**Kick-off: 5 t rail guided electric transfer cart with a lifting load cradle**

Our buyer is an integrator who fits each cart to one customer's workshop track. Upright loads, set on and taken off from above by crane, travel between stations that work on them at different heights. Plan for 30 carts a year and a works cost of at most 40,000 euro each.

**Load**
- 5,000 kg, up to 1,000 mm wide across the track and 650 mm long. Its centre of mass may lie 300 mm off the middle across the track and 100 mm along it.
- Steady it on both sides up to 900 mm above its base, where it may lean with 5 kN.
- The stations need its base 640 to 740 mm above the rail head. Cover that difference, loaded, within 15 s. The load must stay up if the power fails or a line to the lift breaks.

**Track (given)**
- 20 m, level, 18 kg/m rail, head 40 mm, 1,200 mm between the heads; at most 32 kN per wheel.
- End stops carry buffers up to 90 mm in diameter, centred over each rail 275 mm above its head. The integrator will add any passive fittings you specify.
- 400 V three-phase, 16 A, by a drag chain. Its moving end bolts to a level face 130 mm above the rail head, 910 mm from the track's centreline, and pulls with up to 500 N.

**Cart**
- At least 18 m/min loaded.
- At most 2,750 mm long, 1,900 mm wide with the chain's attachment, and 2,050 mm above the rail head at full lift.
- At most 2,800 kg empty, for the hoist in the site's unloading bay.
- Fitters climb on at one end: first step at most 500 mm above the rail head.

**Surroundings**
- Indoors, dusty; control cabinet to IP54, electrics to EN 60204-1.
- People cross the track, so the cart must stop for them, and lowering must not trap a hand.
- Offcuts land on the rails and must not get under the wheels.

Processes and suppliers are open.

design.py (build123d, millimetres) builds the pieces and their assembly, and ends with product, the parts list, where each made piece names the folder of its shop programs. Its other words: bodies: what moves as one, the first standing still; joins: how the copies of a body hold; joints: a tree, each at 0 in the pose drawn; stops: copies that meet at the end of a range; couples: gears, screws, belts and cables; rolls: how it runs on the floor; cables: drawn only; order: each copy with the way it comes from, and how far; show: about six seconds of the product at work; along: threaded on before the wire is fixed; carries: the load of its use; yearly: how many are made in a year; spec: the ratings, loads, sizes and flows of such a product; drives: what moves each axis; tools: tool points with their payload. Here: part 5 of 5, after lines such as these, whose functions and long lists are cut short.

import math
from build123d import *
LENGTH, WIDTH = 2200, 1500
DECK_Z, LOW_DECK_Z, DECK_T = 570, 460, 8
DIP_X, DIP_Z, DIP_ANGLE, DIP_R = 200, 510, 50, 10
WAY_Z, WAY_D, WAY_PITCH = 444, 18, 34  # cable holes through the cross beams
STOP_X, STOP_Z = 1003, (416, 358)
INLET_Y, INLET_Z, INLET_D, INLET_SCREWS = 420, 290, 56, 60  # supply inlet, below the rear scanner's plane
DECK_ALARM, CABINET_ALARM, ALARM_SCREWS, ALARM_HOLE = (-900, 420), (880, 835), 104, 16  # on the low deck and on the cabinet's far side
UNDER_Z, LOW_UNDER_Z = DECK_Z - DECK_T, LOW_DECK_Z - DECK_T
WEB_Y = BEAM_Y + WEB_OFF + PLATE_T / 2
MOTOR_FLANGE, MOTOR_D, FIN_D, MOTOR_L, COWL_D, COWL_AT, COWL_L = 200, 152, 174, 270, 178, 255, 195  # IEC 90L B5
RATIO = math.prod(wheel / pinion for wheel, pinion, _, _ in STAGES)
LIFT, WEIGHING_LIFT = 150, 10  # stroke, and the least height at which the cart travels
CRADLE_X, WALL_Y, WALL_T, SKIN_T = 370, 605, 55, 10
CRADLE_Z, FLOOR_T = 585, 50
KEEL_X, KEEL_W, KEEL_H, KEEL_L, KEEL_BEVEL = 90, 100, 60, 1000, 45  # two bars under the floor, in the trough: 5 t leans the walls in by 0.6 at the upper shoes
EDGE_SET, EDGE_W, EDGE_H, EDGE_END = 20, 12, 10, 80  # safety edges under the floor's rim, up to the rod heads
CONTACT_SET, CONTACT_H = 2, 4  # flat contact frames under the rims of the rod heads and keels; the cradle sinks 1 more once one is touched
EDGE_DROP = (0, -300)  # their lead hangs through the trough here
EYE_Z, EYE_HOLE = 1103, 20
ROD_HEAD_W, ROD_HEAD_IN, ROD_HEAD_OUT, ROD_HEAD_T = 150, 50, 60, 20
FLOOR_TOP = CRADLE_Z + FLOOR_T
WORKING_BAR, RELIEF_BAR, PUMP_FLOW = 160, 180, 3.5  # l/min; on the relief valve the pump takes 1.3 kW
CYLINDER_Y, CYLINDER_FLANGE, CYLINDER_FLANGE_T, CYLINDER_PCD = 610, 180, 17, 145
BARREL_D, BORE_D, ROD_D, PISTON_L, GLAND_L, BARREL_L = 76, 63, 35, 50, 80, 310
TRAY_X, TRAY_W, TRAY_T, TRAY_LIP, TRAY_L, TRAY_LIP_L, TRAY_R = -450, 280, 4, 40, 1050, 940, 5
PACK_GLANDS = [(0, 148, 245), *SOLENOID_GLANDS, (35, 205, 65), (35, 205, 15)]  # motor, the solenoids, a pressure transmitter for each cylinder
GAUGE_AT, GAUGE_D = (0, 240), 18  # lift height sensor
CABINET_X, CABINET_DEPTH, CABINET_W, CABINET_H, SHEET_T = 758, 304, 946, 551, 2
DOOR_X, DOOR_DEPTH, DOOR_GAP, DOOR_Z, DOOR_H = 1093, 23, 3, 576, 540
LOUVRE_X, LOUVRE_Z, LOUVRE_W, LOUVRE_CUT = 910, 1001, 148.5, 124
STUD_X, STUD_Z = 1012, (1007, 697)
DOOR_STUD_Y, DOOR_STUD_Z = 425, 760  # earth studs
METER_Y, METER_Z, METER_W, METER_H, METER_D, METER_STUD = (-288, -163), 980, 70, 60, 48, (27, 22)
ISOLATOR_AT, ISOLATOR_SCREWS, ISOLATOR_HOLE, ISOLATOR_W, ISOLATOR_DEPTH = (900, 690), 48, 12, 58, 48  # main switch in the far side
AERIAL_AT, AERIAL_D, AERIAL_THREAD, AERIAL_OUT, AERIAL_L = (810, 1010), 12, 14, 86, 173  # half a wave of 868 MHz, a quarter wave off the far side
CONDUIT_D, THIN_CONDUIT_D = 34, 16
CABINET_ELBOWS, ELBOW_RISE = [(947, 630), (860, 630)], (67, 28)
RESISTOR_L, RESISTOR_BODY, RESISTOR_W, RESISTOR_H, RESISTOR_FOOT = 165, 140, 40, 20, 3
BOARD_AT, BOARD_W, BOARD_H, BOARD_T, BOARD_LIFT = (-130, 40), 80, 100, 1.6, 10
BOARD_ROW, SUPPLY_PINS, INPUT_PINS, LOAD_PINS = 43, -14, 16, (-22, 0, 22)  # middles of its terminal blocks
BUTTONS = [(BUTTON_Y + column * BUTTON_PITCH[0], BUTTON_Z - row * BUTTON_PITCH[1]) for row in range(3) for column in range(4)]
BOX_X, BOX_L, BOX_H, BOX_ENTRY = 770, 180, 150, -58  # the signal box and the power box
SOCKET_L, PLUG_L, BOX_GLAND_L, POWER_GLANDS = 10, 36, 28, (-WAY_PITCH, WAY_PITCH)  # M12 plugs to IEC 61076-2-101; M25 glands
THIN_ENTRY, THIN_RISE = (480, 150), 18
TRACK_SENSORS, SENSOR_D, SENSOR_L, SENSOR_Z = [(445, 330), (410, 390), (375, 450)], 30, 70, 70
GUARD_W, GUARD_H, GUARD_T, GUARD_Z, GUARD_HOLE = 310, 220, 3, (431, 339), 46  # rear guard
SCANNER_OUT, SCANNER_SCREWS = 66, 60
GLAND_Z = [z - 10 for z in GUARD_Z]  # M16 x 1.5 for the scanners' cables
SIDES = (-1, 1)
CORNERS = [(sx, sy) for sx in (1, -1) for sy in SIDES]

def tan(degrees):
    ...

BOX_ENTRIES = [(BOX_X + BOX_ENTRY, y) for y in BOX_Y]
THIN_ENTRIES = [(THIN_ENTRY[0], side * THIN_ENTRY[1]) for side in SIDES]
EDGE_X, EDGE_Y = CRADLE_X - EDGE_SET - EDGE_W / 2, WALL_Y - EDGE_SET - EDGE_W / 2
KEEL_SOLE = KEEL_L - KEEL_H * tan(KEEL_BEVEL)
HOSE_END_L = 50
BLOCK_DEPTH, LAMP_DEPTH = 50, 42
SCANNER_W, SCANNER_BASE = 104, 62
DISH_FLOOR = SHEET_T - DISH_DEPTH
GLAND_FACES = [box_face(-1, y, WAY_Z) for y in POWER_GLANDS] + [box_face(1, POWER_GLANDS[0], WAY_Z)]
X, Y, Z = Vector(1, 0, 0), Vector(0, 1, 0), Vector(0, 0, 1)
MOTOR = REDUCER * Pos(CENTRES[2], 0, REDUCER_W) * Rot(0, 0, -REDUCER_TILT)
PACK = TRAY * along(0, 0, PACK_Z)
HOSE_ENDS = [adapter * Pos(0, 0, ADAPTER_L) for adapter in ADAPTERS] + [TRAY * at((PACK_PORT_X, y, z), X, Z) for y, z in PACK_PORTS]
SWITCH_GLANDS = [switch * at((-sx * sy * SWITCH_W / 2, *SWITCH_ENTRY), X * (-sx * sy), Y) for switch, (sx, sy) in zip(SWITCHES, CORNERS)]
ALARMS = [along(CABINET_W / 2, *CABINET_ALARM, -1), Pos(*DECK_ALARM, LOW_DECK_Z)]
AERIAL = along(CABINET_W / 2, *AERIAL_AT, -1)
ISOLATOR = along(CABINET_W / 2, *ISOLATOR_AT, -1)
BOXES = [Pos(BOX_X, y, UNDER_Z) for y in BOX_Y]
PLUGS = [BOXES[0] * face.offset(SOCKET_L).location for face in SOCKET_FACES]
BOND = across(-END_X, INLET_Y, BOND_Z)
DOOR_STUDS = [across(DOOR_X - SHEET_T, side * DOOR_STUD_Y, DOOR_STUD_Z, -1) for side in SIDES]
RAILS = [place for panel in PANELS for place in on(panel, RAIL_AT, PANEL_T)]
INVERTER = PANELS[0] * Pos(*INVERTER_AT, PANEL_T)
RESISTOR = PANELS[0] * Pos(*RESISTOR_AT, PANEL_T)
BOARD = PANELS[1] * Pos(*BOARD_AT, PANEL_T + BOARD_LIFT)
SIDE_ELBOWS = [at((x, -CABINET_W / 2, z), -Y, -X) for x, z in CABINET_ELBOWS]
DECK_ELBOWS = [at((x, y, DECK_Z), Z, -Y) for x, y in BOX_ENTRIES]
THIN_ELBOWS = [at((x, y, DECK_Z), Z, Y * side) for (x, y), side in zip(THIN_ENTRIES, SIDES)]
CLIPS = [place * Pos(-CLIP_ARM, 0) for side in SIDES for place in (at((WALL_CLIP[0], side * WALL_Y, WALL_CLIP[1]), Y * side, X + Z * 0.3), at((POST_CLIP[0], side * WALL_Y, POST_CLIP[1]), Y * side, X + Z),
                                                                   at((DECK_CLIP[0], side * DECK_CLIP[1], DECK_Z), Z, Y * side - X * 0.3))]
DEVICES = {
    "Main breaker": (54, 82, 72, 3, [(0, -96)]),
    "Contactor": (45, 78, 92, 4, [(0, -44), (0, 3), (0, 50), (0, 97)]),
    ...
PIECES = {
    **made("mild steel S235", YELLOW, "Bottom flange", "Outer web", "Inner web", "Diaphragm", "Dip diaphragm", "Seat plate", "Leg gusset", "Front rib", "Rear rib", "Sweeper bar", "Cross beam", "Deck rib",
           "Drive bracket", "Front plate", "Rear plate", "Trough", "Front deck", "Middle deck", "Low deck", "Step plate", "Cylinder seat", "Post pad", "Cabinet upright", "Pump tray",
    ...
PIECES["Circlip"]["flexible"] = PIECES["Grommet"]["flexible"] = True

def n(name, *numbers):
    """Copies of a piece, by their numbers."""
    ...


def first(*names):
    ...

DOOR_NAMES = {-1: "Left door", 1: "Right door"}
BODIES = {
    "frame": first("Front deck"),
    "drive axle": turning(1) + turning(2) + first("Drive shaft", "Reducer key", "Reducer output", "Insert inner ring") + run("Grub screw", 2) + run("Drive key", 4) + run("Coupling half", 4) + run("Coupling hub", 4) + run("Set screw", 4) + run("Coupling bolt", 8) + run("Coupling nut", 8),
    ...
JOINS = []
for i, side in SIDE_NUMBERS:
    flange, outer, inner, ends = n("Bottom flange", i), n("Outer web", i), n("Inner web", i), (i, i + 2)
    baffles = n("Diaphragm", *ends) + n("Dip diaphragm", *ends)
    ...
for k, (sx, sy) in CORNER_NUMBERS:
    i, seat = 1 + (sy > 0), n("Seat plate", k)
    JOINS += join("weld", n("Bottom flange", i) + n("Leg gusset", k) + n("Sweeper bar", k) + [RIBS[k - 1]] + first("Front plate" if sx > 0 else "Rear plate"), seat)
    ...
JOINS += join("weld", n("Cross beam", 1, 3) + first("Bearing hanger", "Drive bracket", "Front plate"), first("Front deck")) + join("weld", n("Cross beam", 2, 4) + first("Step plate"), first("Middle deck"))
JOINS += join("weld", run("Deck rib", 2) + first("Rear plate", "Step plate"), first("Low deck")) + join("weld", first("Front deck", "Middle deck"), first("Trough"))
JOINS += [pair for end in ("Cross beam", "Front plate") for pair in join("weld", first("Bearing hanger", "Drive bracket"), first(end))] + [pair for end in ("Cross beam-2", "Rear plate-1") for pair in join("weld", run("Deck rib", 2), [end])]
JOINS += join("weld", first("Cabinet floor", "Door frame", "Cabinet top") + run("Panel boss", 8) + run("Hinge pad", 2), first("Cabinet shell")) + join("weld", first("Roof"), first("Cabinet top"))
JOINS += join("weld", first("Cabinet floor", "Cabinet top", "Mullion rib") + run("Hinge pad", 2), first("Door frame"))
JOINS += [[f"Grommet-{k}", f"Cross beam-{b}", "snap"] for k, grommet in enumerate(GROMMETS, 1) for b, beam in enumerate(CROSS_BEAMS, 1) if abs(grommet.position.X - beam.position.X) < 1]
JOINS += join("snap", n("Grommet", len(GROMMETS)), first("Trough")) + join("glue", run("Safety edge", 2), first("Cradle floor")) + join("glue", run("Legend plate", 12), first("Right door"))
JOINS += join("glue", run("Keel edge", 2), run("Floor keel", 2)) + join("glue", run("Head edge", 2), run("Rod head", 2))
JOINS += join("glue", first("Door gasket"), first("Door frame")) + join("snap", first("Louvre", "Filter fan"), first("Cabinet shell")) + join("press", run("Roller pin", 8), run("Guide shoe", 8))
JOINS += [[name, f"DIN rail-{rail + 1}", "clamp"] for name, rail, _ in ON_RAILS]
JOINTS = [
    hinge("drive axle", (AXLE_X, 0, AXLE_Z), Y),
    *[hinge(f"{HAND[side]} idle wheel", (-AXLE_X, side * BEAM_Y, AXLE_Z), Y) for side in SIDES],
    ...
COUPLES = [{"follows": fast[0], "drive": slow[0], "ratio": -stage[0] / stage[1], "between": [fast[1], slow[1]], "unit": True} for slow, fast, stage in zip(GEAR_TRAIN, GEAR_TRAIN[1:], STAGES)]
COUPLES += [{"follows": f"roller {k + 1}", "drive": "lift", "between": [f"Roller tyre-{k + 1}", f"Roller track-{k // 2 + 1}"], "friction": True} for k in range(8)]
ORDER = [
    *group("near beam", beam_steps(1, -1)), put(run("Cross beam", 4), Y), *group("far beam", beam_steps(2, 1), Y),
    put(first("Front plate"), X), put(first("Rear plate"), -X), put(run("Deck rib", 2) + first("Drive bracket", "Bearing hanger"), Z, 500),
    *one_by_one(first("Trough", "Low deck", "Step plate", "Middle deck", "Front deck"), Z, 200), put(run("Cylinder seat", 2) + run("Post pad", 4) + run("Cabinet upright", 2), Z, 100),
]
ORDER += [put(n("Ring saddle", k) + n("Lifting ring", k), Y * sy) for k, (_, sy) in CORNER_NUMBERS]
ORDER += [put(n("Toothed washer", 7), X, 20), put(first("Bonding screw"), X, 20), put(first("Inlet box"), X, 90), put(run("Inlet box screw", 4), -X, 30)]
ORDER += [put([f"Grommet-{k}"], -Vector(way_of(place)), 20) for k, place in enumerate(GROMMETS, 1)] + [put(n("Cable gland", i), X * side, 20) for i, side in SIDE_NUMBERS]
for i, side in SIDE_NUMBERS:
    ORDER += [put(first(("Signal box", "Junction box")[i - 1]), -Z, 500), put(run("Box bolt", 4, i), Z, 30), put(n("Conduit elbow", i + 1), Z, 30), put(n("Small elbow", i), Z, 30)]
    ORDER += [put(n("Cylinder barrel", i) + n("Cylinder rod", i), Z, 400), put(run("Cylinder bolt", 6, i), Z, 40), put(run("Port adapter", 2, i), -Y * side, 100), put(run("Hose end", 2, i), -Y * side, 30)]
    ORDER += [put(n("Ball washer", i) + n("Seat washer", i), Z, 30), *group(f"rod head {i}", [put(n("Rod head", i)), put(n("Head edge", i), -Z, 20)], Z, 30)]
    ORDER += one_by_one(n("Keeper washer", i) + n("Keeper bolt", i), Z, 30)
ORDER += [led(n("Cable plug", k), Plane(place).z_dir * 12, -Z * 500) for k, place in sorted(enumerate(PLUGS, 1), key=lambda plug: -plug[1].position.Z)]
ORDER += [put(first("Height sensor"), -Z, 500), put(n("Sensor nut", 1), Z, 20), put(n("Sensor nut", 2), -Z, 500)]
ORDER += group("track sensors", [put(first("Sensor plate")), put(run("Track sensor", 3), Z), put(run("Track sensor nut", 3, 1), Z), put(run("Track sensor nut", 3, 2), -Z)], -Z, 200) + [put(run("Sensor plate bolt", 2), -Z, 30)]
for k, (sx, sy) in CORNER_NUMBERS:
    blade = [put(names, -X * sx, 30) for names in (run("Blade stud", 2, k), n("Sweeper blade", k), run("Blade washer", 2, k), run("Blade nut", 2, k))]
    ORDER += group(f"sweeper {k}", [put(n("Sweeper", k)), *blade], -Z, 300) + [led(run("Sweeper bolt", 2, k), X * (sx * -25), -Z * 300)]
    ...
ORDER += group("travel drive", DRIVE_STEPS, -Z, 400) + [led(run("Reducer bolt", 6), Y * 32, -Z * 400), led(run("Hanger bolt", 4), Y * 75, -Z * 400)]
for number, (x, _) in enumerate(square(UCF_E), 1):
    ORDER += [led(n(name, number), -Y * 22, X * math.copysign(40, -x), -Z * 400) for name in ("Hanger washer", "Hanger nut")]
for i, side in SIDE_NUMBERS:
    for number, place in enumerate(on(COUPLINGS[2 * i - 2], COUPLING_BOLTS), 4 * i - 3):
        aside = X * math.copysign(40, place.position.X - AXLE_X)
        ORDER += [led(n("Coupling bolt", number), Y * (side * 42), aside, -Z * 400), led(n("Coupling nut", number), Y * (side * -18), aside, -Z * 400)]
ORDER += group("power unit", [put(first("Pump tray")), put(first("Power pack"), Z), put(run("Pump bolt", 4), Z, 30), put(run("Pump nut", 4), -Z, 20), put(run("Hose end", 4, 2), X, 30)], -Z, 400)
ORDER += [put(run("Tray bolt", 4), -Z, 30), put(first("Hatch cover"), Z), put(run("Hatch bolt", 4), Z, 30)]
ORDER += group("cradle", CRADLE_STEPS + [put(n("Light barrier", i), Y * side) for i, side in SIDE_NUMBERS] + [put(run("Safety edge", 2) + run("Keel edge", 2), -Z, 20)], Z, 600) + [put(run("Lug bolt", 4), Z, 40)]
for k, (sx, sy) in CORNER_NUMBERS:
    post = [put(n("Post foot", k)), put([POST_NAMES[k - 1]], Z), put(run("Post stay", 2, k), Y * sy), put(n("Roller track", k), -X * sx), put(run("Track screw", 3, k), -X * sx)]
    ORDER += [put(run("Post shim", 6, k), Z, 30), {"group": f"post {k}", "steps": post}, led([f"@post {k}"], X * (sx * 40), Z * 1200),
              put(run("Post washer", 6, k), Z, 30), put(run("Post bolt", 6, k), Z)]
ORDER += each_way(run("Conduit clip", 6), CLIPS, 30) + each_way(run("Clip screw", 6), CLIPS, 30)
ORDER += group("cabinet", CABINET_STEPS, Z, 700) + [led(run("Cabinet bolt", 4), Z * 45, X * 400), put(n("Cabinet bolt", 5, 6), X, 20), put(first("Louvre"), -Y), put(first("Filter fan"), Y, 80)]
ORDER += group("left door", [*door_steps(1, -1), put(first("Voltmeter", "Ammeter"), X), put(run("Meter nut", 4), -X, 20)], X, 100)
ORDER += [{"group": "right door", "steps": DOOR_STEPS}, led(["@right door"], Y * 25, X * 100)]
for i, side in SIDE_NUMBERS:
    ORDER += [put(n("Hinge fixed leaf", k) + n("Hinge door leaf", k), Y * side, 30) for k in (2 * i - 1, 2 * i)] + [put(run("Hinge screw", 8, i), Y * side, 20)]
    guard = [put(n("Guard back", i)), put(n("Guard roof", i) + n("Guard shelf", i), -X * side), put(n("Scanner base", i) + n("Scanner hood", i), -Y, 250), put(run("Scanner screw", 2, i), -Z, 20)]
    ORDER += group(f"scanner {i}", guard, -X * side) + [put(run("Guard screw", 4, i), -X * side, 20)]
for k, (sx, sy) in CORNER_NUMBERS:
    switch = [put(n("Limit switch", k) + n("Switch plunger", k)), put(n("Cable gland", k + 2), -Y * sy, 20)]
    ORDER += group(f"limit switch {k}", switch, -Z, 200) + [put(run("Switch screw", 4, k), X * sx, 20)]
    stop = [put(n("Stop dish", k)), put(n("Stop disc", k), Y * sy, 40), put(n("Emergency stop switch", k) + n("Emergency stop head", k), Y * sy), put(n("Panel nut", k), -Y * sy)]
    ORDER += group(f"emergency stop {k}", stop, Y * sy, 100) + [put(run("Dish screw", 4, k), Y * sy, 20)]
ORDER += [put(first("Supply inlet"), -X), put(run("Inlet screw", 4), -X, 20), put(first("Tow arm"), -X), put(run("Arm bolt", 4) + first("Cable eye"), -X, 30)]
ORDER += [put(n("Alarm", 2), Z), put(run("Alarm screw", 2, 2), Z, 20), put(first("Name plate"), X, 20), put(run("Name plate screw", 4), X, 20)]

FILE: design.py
# Wiring

def cable(d, *through, finish="black rubber"):
    """Through points, each with its body and its direction."""
    return {"d": d, "finish": finish, "through": [[body, [round(v, 1) for v in Vector(point)], [round(v, 3) for v in Vector(way).normalized()]] for body, point, way in through]}


def bends(d, corners, body="frame"):
    """Straights between corners, each rounded to four and a half diameters or as far as its straights allow."""
    corners = [Vector(c) for c in corners]
    legs = [b - a for a, b in zip(corners, corners[1:])]
    through = [(body, corners[0], legs[0])]
    for k, (before, after) in enumerate(zip(legs, legs[1:]), 1):
        room = min(before.length * (0.95 if k == 1 else 0.48), after.length * (0.95 if k == len(legs) - 1 else 0.48))
        cut = min(max(4.5 * d * tan(before.get_angle(after) / 2), d), room)
        through += [(body, corners[k] - before.normalized() * cut, before), (body, corners[k] + after.normalized() * cut, after)]
    return through + [(body, corners[-1], legs[-1])]


def lead(d, *corners, body="frame", finish="black rubber"):
    return cable(d, *bends(d, corners, body), finish=finish)


def terminal(name, row, offset=0, copy=1):
    """On the upper (1) or lower (-1) face of a device on a rail."""
    _, height, depth, _, places = DEVICES[name]
    rail, x = places[copy - 1]
    return (RAILS[rail] * Pos(x + offset, row * height / 2, depth / 2)).position


def bridge(d, a, b, rise, finish="grey rubber", body="frame"):
    """From one terminal to another on a face that looks the same way; rise is that way."""
    level = max(a.dot(rise), b.dot(rise)) / rise.length + rise.length
    up = rise.normalized()
    return lead(d, a, a + up * (level - a.dot(up)), b + up * (level - b.dot(up)), b, body=body, finish=finish)


def riser(d, low, high, finish="grey rubber"):
    """From a terminal that looks up to one above it that looks down."""
    return cable(d, ("frame", low, Z), ("frame", high, Z), finish=finish)


def plug(k):
    """Where the cable leaves a plug of the signal box: first the sixteen at its rear, then the six at its front."""
    return (PLUGS[k] * Pos(0, 0, PLUG_L)).position


def gland(k):
    """Inside a gland of the power box: supply, pump, travel motor."""
    return (BOXES[1] * GLAND_FACES[k].location).position


def in_line(start, x):
    return Vector(x, start.Y, start.Z)


def detour(d, a, a_way, b, b_way, x, finish="grey rubber"):
    """From one terminal to another, in front of the devices at that x; each way is how far the lead first runs up or down."""
    return lead(d, a, a + Z * a_way, (x, a.Y, a.Z + a_way), (x, b.Y, b.Z + b_way), b + Z * b_way, b, finish=finish)


def elbow_way(elbow, rise, conduit, radius):
    """Through a conduit elbow, from its thread to its mouth."""
    return [("frame", (elbow * Pos(x, 0, z)).position, way) for x, z, way in ((0, rise - radius, Plane(elbow).z_dir), (radius, rise, Plane(elbow).x_dir), (conduit + 6, rise, Plane(elbow).x_dir))]


def backward(through):
    return [(body, point, -Vector(way)) for body, point, way in through[::-1]]


def wall_conduit(side):
    """From the light barrier down the wall, in a loop for the lift to the post, and round its foot to the elbow in the deck."""
    skin = WALL_Y + THIN_CONDUIT_D / 2 + 1.7
    wall, post, deck = ((clip * Pos(0, 0, THIN_CONDUIT_D / 2 + 1.7)).position for clip in CLIPS[:3])
    path = [("cradle", (0, WALL_Y - SKIN_T, EYE_Z), (0, 1, 0)), ("cradle", (0, WALL_Y + 2, EYE_Z), (0, 1, 0)), ("cradle", (44, skin + 42, EYE_Z - 33), (0.8, 0, -0.6)), ("cradle", (140, skin + 12, 1022), (0.85, -0.2, -0.5)),
            ("cradle", (wall.X, skin, wall.Z), (0.3, 0, -1)), ("cradle", (160, skin, 880), (-0.35, 0, -1)), ("cradle", (140, skin, 770), (0.15, 0, -1)), ("frame", (240, skin, 708), (1, 0, 0.3)), ("frame", (322, skin, 830), (0.2, 0, 1)),
            ("frame", (390, skin, 926), (1, 0, 0.25)), ("frame", (post.X, skin, post.Z), (1, 0, -1)), ("frame", (446, skin + 12, 832), (-1, 0.25, -0.8)), ("frame", (300, skin + 32, 728), (-1, 0.05, -0.8)),
            ("frame", (232, skin + 48, 625), (0, 0.4, -1)), ("frame", (deck.X, -deck.Y, deck.Z), (1, 0.3, 0)), ("frame", (480, 724, DECK_Z + 9), (1, 0, 0)), ("frame", (668, 630, DECK_Z + 9), (0.2, -1, 0)),
            ("frame", (606, 395, DECK_Z + 12), (-0.55, -1, 0)), ("frame", (THIN_ENTRY[0], THIN_ENTRY[1] + THIN_CONDUIT_D + 6, DECK_Z + THIN_RISE), (0, -1, 0))]
    return [(body, (p[0], side * p[1], p[2]), (w[0], side * w[1], w[2])) for body, p, w in path]


def barrier_lead(i, side, k):
    """In the wall conduit, through the deck and on to the signal box."""
    x, y = THIN_ENTRIES[i]
    below = bends(5, [(x, y, UNDER_Z), (x, y, plug(k).Z), in_line(plug(k), x), plug(k)] if side > 0 else [(x, y, UNDER_Z), in_line(plug(k), x), plug(k)])
    return cable(5, *wall_conduit(side)[:-1], *backward(elbow_way(THIN_ELBOWS[i], THIN_RISE, THIN_CONDUIT_D, 16)), *below)


def main_conduit(k):
    """From the cabinet's side to the elbow in the deck: power (0) or signals (1)."""
    between = ([((770, -539, 634), (-1, 0.1, 0.05)), ((648, -410, 642), (-0.2, 1, 0)), ((645, -145, 615), (0.05, 1, -0.1))], [((735, -497, 610), (-1, 0.15, -0.35)), ((650, -390, 592), (-0.1, 1, 0))])[k]
    return elbow_way(SIDE_ELBOWS[k], ELBOW_RISE[k], CONDUIT_D, 28) + [("frame", *point) for point in between] + backward(elbow_way(DECK_ELBOWS[1 - k], ELBOW_RISE[1], CONDUIT_D, 28))


def main_loom(k, *corners):
    """Single cores from a terminal strip in the cabinet, through a conduit, to the strip in its junction box."""
    x, z = CABINET_ELBOWS[k]
    entry = Vector(*BOX_ENTRIES[1 - k], UNDER_Z - 20)
    return cable(9, *bends(9, [*corners, (x, -380, z), (x, 22 - CABINET_W / 2, z)]), *main_conduit(k), ("frame", entry, -Z), ("frame", (BOX_X - 35, entry.Y, UNDER_Z - 100), X), ("frame", (BOX_X, entry.Y, UNDER_Z - 55), Z), finish="grey rubber")


def door_loom(d, start, x, y, side, end):
    """From the panels along the cabinet's side to a door, with a loop at the hinge; x and y keep the looms apart."""
    door = DOOR_NAMES[side].lower()
    return cable(d, *start, ("frame", (x + 10, side * y, 900), -Z), ("frame", (x, side * (y + 20), 760), -Z), (door, (x + 50, side * (y - 25), 760), Z),
                 (door, (end.X - 58, (end.Y + side * (y - 25)) / 2, end.Z - 55), (-0.1, -0.1 * side, 1)), (door, end, X), finish="grey rubber")


def door_device(k):
    y, z = BUTTONS[k]
    return Vector(DOOR_X - (LAMP_DEPTH if k in (4, 5, 6, 9) else BLOCK_DEPTH), y, z)


STOP_BACK = WEB_Y + DISH_FLOOR + 1 - BLOCK_DEPTH
HOSE_TIPS = [(end * Pos(0, 0, HOSE_END_L)).position for end in HOSE_ENDS]
PACK_PLUGS = [(PACK * Pos(point)).position for point in PACK_GLANDS]
MOTOR_GLAND, ENCODER_PLUG = (MOTOR * Pos(100, 0, 112)).position, (MOTOR * Pos(0, 0, COWL_AT + COWL_L)).position
BRAKE_LEAD = [(105, 44, 185), (105, 72, 190), (66, 50, 232), (66, 48, MOTOR_L - 15)]  # from the rectifier in the terminal box to the end shield
INVERTER_IN, INVERTER_OUT, INVERTER_CONTROL, INVERTER_STOP, INVERTER_METER, INVERTER_SPEED, INVERTER_CHOPPER = (
    (INVERTER * Pos(*point)).position for point in ((0, 92, 90), (0, -92, 90), (0, 92, 130), (25, 92, 115), (-25, 92, 130), (35, 92, 100), (25, 92, 70)))
RESISTOR_LEAD = (RESISTOR * Pos(-RESISTOR_BODY / 2, RESISTOR_W / 4, RESISTOR_H / 2)).position
BOARD_SUPPLY, BOARD_INPUT, *BOARD_LOADS = ((BOARD * Pos(x, row * (BOARD_ROW + 4), BOARD_T + 3)).position for x, row in ((SUPPLY_PINS, 1), (INPUT_PINS, 1), *((x, -1) for x in LOAD_PINS)))
SWITCH_TIPS = [(place * Pos(0, 0, -8)).position for place in SWITCH_GLANDS]
ISOLATOR_IN, ISOLATOR_OUT = ((ISOLATOR * Pos(0, row * ISOLATOR_W / 2, -36)).position for row in SIDES)
EDGE_Z = CRADLE_Z - EDGE_H / 2
EDGE_LEADS = {(sx, sy): Vector(sx * (EDGE_END + EDGE_W), sy * (EDGE_Y - EDGE_W / 2), EDGE_Z) for sx, sy in CORNERS}
HEAD_LEADS = {(sx, sy): Vector(sx * 60, sy * (CYLINDER_Y - ROD_HEAD_IN + CONTACT_SET), CRADLE_Z - ROD_HEAD_T - CONTACT_H / 2) for sx, sy in CORNERS}
KEEL_LEAD = Vector(60, CONTACT_SET - KEEL_SOLE / 2, CRADLE_Z - KEEL_H - CONTACT_H / 2)
SCANNER_BACK = LENGTH / 2 + GUARD_T + SCANNER_OUT - SCANNER_W / 2 + 5
METER_BACKS = [Vector(DOOR_X - 38, y, METER_Z) for y in METER_Y]
EARTH, CONTROL = "#7fae2a rubber", "#16307a rubber"  # green and yellow cores; dark blue for 24 V
DOOR_CHAIN = (11, 10, 9, 8, 4, 5, 6, 7, 3, 1, 0)  # all but the emergency stop, which has a loom of its own

# Supply rails
# - 400 V three-phase, 16 A, 5 x 2.5 mm2, from the site's residual-current breaker by a drag chain, which belongs to the track: tow arm > inlet and its box > power box > power conduit >
#   terminal strip > main switch > main breaker. Nothing is tapped ahead of these two. Earth: inlet > bonding screw, and terminals > cabinet studs > doors.
# - 400 V for the controls: main breaker > control breaker, 4 A > power supply and voltmeter.
# - 400 V for the drives: main breaker > contactors 1 and 2 in series > inverter, contactor 3 (pump) and contactor 4 (brake).
# - 24 V, 10 A: power supply > control terminals > controller, the three safety relays, radio receiver and fan. The valve board has its 24 V through the safety relay.
#   The scanners, sensors and door loom, whose M12 plugs and thin cores bear 4 A, have theirs through the sensor fuse, 3.15 A (EN 60204-1, 7.2.4).
#   0 V is earthed at the terminal strip, and every coil and solenoid is switched on its +24 V side: an earth fault blows a fuse, and starts nothing (EN 60204-1, 9.4.3).
# Loads
# - Travel motor, 3.5 A and 7 A peak: inverter; its brake, 0.2 A: contactor 4; both by the 7 x 1.5 mm2 motor cable. Encoder and ammeter: inverter.
# - Braking resistor, two cores: the inverter's chopper. It takes what the motor gives back while the cart ramps down.
# - Pump motor, 3.5 A and 20 A starting: contactor 3, 4 x 1.5 mm2.
# - Coils: contactors 1 and 2, one channel of the safety relay each; contactor 3, controller; contactor 4, controller through the scanner relay.
# - Raise solenoid, 1.2 A, the two lower solenoids in parallel, 0.6 A each, and the two alarms, 0.7 A: valve board > control terminals > signal conduit > signal box;
#   the cabinet's alarm straight from the terminals.
# - The terminal strip takes 18 cores on its 20 ways, the control terminals 48 on their 48.
# Stops and inputs
# - Five emergency stops, two NC channels in series: safety relay. It cuts both drives and all solenoids; the brake closes and the seat valves keep the cradle.
# - Scanners: scanner relay, which heeds only the leading one, and only in travel; in creep the field is 350 long. The inverter ramps down, then its torque is cut and the brake closes.
#   Lifting and backing away stay free.
# - The two speed-strip sensors, the four limit switches and the encoder, by way of the inverter: scanner relay. It cuts the torque and closes the brake at a limit switch,
#   and if the cart still runs faster than 2 m/min once it is 410 off the strip.
# - Safety edges and contact frames, in one 8k2 loop: edge relay. Its two contacts lie in the lower solenoids' common +24 V lead, behind the board's transistor, and close only while the
#   selector or the remote's key is held. The controller reads the transistor back, and bars the lift if it has stuck. The cradle waits 100 above its rest, where every gap
#   still clears a hand, for a second command, and sinks the rest with the alarms on.
# - Pressure transmitters, height sensor, light barrier, station sensor: controller, by the signal box. Door buttons and lamps: controller, by the door loom. Aerial: radio receiver.
# - Overload: the cart travels only with the cradle 10 or more off its rest, so every start begins with a weighing lift. The controller adds the two pressures, which gives
#   the weight wherever the load lies: 191 bar for 5 t while rising. At 205 bar, 5.4 t, it stops the pump and bars all but lowering.
CABLES = [
    *[cable(THIN_CONDUIT_D, *wall_conduit(side)) for side in SIDES],
    *[cable(CONDUIT_D, *main_conduit(k)[2:-2]) for k in (0, 1)],
    barrier_lead(0, -1, 10), barrier_lead(1, 1, 13),
    main_loom(0, terminal("Terminal strip", -1), terminal("Terminal strip", -1) + (20, 0, -70)),
    main_loom(1, terminal("Control terminals", -1), terminal("Control terminals", -1) + (0, 0, -93), (CABINET_ELBOWS[1][0], -220, 590)),

    # Hoses: from the flow divider to the foot of each cylinder, and from each rod side back to the tank, without pressure
    *[lead(14, HOSE_TIPS[4 + 2 * i + k], (x, HOSE_TIPS[4 + 2 * i].Y, HOSE_TIPS[4 + k].Z), (x, side * 220, HOSE_TIPS[4 + k].Z), (0, side * 380, HOSE_TIPS[k].Z), HOSE_TIPS[2 * i + k]) for i, side in enumerate(SIDES) for k, x in enumerate((-70, -110))],

    # Under the deck, rearward: limit switches, stops, valves, pressure transmitters, scanner, alarm. The valves' cable has no core that is always live
    *[lead(7, plug(k), in_line(plug(k), -690), (x, plug(k).Y, 240), (x, side * 400, 240), (tip.X, side * 450, 200), (tip.X, side * 500, tip.Z), tip) for side, k, x, tip in zip(SIDES, (0, 5), (-860, -900), SWITCH_TIPS[2:])],
    *[lead(7, plug(k), in_line(plug(k), -720), (-840, plug(k).Y, 335), (-930, plug(k).Y, 335), (-930, side * 380, 335), (-STOP_X, side * 470, STOP_Z[1]), (-STOP_X, side * STOP_BACK, STOP_Z[1])) for side, k in zip(SIDES, (1, 4))],
    lead(7, plug(2), in_line(plug(2), -380), (PACK_PLUGS[1].X, PACK_PLUGS[1].Y, WAY_Z - 20), PACK_PLUGS[1]),
    bridge(5, PACK_PLUGS[2], PACK_PLUGS[3], Z * 90, "black rubber"),
    bridge(5, PACK_PLUGS[4], PACK_PLUGS[5], Z * 40, "black rubber"),
    *[lead(5, plug(k), in_line(plug(k), 230), *[in_line(plug(k), x) - Z * 22 for x in (175, -175)], in_line(plug(k), -230), in_line(plug(k), -330), (end.X, end.Y, plug(k).Z), end) for k, end in zip((14, 15), PACK_PLUGS[-2:])],
    lead(7, plug(3), in_line(plug(3), -860), (-990, 0, GLAND_Z[1] + 50), (-1020, 0, GLAND_Z[1]), (-SCANNER_BACK, 0, GLAND_Z[1])),
    lead(6, plug(6), in_line(plug(6), -700), (-820, 0, 335), (-860, 250, 335), (*DECK_ALARM, 335), (*DECK_ALARM, LOW_DECK_Z)),

    # Under the deck, amidships: safety edges, with a hanging loop for the lift; height sensor; track sensors
    cable(4, *bends(4, [EDGE_LEADS[1, -1], EDGE_LEADS[1, -1] + Y * 28, (0, -545, EDGE_Z), (*EDGE_DROP, EDGE_Z), (*EDGE_DROP, DIP_Z + 30)], "cradle"),
          *bends(4, [(*EDGE_DROP, DIP_Z + 5), (*EDGE_DROP, 300), (150, EDGE_DROP[1], 300), in_line(plug(7), 150), plug(7)])),
    *[bridge(3, EDGE_LEADS[corner], HEAD_LEADS[corner], Y * (corner[1] * -17), "black rubber", "cradle") for corner in CORNERS[1:]],
    lead(3, HEAD_LEADS[1, -1], HEAD_LEADS[1, -1] + Y * 27, KEEL_LEAD - Y * 27, KEEL_LEAD, body="cradle"),
    lead(3, *[(sx * (KEEL_X - KEEL_W / 2 + CONTACT_SET), KEEL_LEAD.Y + 60, KEEL_LEAD.Z) for sx in SIDES], body="cradle"),
    lead(6, plug(8), in_line(plug(8), 120), (120, GAUGE_AT[1], plug(8).Z), (120, GAUGE_AT[1], 400), (*GAUGE_AT, 400), (*GAUGE_AT, DIP_Z - 52)),
    *[lead(5, plug(k), in_line(plug(k), x), (x, y, plug(k).Z), (x, y, SENSOR_Z + SENSOR_L)) for k, (x, y) in zip((12, 11, 9), TRACK_SENSORS)],

    # Under the deck, forward: limit switches, stops, encoder, scanner
    *[lead(7, plug(k), in_line(plug(k), 945), (945, plug(k).Y + side * 80, 375), (945, side * 400, 375), (tip.X, side * 465, 330), (tip.X, side * 465, tip.Z), tip) for side, k, tip in zip(SIDES, (16, 21), SWITCH_TIPS)],
    *[lead(7, plug(k), in_line(plug(k), 970), (970, plug(k).Y + side * 110, 400), (970, side * 380, 400), (STOP_X, side * 470, STOP_Z[0]), (STOP_X, side * STOP_BACK, STOP_Z[0])) for side, k in zip(SIDES, (17, 20))],
    lead(7, plug(18), in_line(plug(18), ENCODER_PLUG.X), (ENCODER_PLUG.X, ENCODER_PLUG.Y - 45, 330), ENCODER_PLUG - Y * 45, ENCODER_PLUG),
    lead(7, plug(19), in_line(plug(19), 995), (1025, 0, GLAND_Z[0]), (SCANNER_BACK, 0, GLAND_Z[0])),

    # Under the deck: 400 V
    lead(13, gland(0), in_line(gland(0), -680), (-760, 200, INLET_Z), (-860, INLET_Y, INLET_Z), (35 - LENGTH / 2, INLET_Y, INLET_Z)),
    bridge(4, Vector(35 - LENGTH / 2, INLET_Y, INLET_Z + 15), (BOND * Pos(0, 0, 4)).position, X * 25, EARTH),
    lead(10, gland(1), in_line(gland(1), TRAY_X + 110), (TRAY_X, 0, WAY_Z + 60), (TRAY_X, PACK_PLUGS[0].Y, WAY_Z + 60), PACK_PLUGS[0]),
    lead(14, gland(2), in_line(gland(2), 1040), (MOTOR_GLAND.X - 35, MOTOR_GLAND.Y + 62, 300), MOTOR_GLAND + (0, 62, 0), MOTOR_GLAND),
    lead(4, *[(MOTOR * Pos(point)).position for point in BRAKE_LEAD], finish="grey rubber"),

    # In the cabinet: 400 V
    lead(9, terminal("Terminal strip", 1, -40), terminal("Terminal strip", 1, -40) + Z * 55, (925, -270, 811), (925, 330, 811), (925, 330, 605), ISOLATOR_IN - Z * 56, ISOLATOR_IN, finish="grey rubber"),
    lead(9, ISOLATOR_OUT, ISOLATOR_OUT + Z * 60, (945, 340, 850), (945, -271, 850), terminal("Main breaker", -1) - Z * 64, terminal("Main breaker", -1), finish="grey rubber"),
    bridge(7, terminal("Main breaker", 1, -15), terminal("Contactor", 1, 5), Z * 36),
    detour(5, terminal("Main breaker", 1, 15), 22, terminal("Control breaker", 1), 60, 895),
    bridge(5, terminal("Control breaker", -1, 8), terminal("Power supply", -1, -15), Z * -30),
    bridge(7, terminal("Contactor", -1, -10), terminal("Contactor", -1, 10, 2), Z * -36),
    bridge(7, terminal("Contactor", 1, -14, 2), INVERTER_IN, Z * 70),
    bridge(7, terminal("Contactor", 1, -2, 2), terminal("Contactor", 1, 14, 3), Z * 36),
    bridge(5, terminal("Contactor", 1, -10, 3), terminal("Contactor", 1, 0, 4), Z * 55),
    bridge(9, INVERTER_OUT, terminal("Terminal strip", -1, -50), Z * -45),
    lead(5, RESISTOR_LEAD, (RESISTOR_LEAD.X, INVERTER_CHOPPER.Y, RESISTOR_LEAD.Z), (INVERTER_CHOPPER.X, INVERTER_CHOPPER.Y, RESISTOR_LEAD.Z), INVERTER_CHOPPER, finish="white rubber"),
    riser(7, terminal("Terminal strip", 1, 30), terminal("Contactor", -1, 0, 3)),
    riser(5, terminal("Terminal strip", 1, 55), terminal("Contactor", -1, -10, 4)),
    *[lead(4, strip, strip + (0, 0, 20), (STUD_X - 60, side * 380, STUD_Z[1] + 40), (STUD_X, side * 430, STUD_Z[1]), (STUD_X, side * (CABINET_W / 2 - 12), STUD_Z[1]), finish=EARTH)
      for side, strip in zip(SIDES, (terminal("Terminal strip", 1, -60), terminal("Control terminals", 1, 30)))],

    # In the cabinet: 24 V, to the controller and the relays
    bridge(6, terminal("Power supply", 1, 15), terminal("Control terminals", 1, -62), Z * 28, "red rubber"),
    riser(10, terminal("Control terminals", 1, -10), terminal("Controller", -1)),
    riser(6, terminal("Control terminals", 1, 42), terminal("Safety relay", -1)),
    riser(8, terminal("Control terminals", 1, 50), terminal("Scanner relay", -1)),
    bridge(5, terminal("Control terminals", -1, 50), terminal("Edge relay", -1), Z * -30),
    riser(6, terminal("Radio receiver", 1), terminal("Controller", -1, 50)),
    bridge(4, terminal("Controller", -1, 60), terminal("Safety relay", -1, -15), Z * -22, CONTROL),
    bridge(4, terminal("Controller", 1, 60), terminal("Scanner relay", 1, -15), Z * 22, CONTROL),
    bridge(6, terminal("Controller", 1, -30), INVERTER_CONTROL, Z * 50),
    bridge(5, terminal("Scanner relay", 1, 15), INVERTER_STOP, Z * 100, CONTROL),
    bridge(5, terminal("Scanner relay", 1, 8), INVERTER_SPEED, Z * 70),
    bridge(4, terminal("Power supply", -1, 20), terminal("Terminal strip", -1, 60), Z * -50, EARTH),

    # In the cabinet: 24 V to the sensor fuse, and back to the ways of the signal box and the door loom
    detour(3, terminal("Control terminals", 1, 18), 25, terminal("Sensor fuse", 1), 38, 905, "red rubber"),
    bridge(3, terminal("Sensor fuse", -1), terminal("Control terminals", -1, 30), Z * -75, "red rubber"),

    # In the cabinet: the edge relay's enabling input, from the selector's core and from the remote; the aerial's coaxial lead
    riser(3, terminal("Edge relay", 1, -6), terminal("Controller", -1, 30), CONTROL),
    bridge(3, terminal("Edge relay", 1, 6), terminal("Radio receiver", 1, -25), Z * 20, CONTROL),
    lead(3, *[terminal("Radio receiver", 1, 28) + (0, y, z) for y, z in ((0, 0), (0, 60), (32, 100))], AERIAL.position - Y * 48, AERIAL.position - Y * AERIAL_THREAD),

    # In the cabinet: the coils of contactors 1 to 4
    bridge(4, terminal("Safety relay", 1, -8), terminal("Contactor", 1, -10), Z * 88, CONTROL),
    bridge(4, terminal("Safety relay", 1, 0), terminal("Contactor", 1, 14, 2), Z * 78, CONTROL),
    bridge(4, terminal("Controller", 1, -10), terminal("Contactor", 1, 2, 3), Z * 64, CONTROL),
    bridge(4, terminal("Scanner relay", 1, 0), terminal("Contactor", 1, 14, 4), Z * 40, CONTROL),

    # In the cabinet: valve board (raise, lower, alarms), alarm and fan
    bridge(5, terminal("Safety relay", 1, -16), BOARD_SUPPLY, Z * 30, "red rubber"),
    bridge(5, terminal("Controller", 1, -55), BOARD_INPUT, Z * 20),
    *[riser(4, terminal("Control terminals", 1, offset), BOARD_LOADS[k]) for k, offset in ((0, -54), (2, -46))],
    bridge(4, BOARD_LOADS[1], terminal("Edge relay", -1, 8), Z * -50),
    lead(4, terminal("Control terminals", 1, 56), terminal("Control terminals", 1, 56) + Z * 30, (CABINET_ALARM[0], 420, CABINET_ALARM[1]), ALARMS[0].position, finish="grey rubber"),
    lead(4, terminal("Control terminals", 1, 62), terminal("Control terminals", 1, 62) + Z * 60, (LOUVRE_X, CABINET_W / 2 - 36, 880), (LOUVRE_X, CABINET_W / 2 - 36, LOUVRE_Z - 60.5), finish="grey rubber"),

    # Looms and earth straps to the doors, each with a loop at the hinge
    door_loom(10, [("frame", terminal("Controller", 1, 45), Z), ("frame", (900, 300, 1060), X)], 990, 410, 1, door_device(11)),
    door_loom(6, [("frame", terminal("Safety relay", 1, 14), Z), ("frame", (910, 345, 1045), X)], 970, 390, 1, door_device(2)),
    *[lead(3, door_device(a) + (0, 0, -4), door_device(a) + (-24, 0, -4), door_device(b) + (-24, 0, 4), door_device(b) + (0, 0, 4), body="right door", finish=CONTROL) for a, b in zip(DOOR_CHAIN, DOOR_CHAIN[1:])],
    lead(3, door_device(0) + (0, -4, -4), door_device(0) + (-45, -4, -4), door_device(11) + (-45, -4, -4), door_device(11) + (0, -4, -4), body="right door", finish=CONTROL),
    *[cable(4, ("frame", (STUD_X, side * (CABINET_W / 2 - 12), STUD_Z[1]), -Y * side), ("frame", (STUD_X, side * DOOR_STUD_Y, 630), -Z), (DOOR_NAMES[side].lower(), (1052, side * DOOR_STUD_Y, 630), Z),
            (DOOR_NAMES[side].lower(), (1052, side * DOOR_STUD_Y, DOOR_STUD_Z - 25), Z), (DOOR_NAMES[side].lower(), (stud * Pos(0, 0, 12)).position, X), finish=EARTH) for side, stud in zip(SIDES, DOOR_STUDS)],
    door_loom(6, [("frame", terminal("Control breaker", -1, -8), -Z), ("frame", (890, -165, 650), X), ("frame", (960, -260, 860), Z), ("frame", (975, -340, 960), -Y)], 990, 410, -1, METER_BACKS[0]),
    door_loom(4, [("frame", INVERTER_METER, Z), ("frame", (945, -388, 1000), X)], 970, 390, -1, METER_BACKS[1]),
]

MOTOR_TORQUE, MOTOR_RPM, GEAR_YIELD = 10.1, 1420, 0.94
LIFT_AREA = 2 * math.pi * (BORE_D / 2) ** 2
PAYLOAD = 5000

product = {
    "name": "Rail guided electric transfer cart, 5 t, with lifting cradle",
    "yearly": 30,
    "pieces": PIECES,
    "bodies": BODIES,
    "joins": JOINS,
    "joints": JOINTS,
    "stops": [{"joint": "lift", "at": z, "between": first("Cylinder rod", "Cylinder barrel")} for z in (0, LIFT)]
             + [{"joint": f"{door} door", "at": 180, "between": n("Hinge door leaf", k) + n("Hinge fixed leaf", k)} for door, k in (("left", 1), ("right", 3))],
    "couples": COUPLES,
    "rolls": {"along": [1, 0, 0], "wheels": [["drive axle", "Wheel-1", "Wheel-2"], ["near idle wheel", "Wheel-3"], ["far idle wheel", "Wheel-4"]], "driven_by": "drive axle"},
    "drives": [
        {"joint": "drive axle", "by": first("Motor stator", "Motor rotor"), "rated": round(MOTOR_TORQUE * RATIO * GEAR_YIELD), "peak": round(2 * MOTOR_TORQUE * RATIO * GEAR_YIELD), "speed": round(6 * MOTOR_RPM / RATIO), "brake": True},
        # Both cylinders lift, and the brake is the seat valves; "by" names the near cylinder only
        {"joint": "lift", "by": first("Cylinder barrel", "Cylinder rod"), "rated": round(LIFT_AREA * WORKING_BAR / 10), "peak": round(LIFT_AREA * RELIEF_BAR / 10), "speed": round(PUMP_FLOW * 1e6 / 60 / LIFT_AREA, 1), "brake": True},
    ],
    "tools": [{"on": "Cradle floor-1", "at": [0, 0, FLOOR_TOP], "payload_kg": PAYLOAD}],
    "carries": [{"on": first("Cradle floor"), "newtons": PAYLOAD * 9.81}],
    "cables": CABLES,
    "order": ORDER,
    "show": [{"move": {"lift": LIFT}, "seconds": 1.5}, {"move": {"drive axle": 360}, "seconds": 2}, {"move": {"lift": WEIGHING_LIFT}, "seconds": 1.2}, {"move": {"drive axle": 0}, "seconds": 1.5},
             {"move": {"lift": 0}, "seconds": 0.3}],
    "spec": {"grams": 2500000, "volts": 400, "watts": 3500, "ip": 54},
}
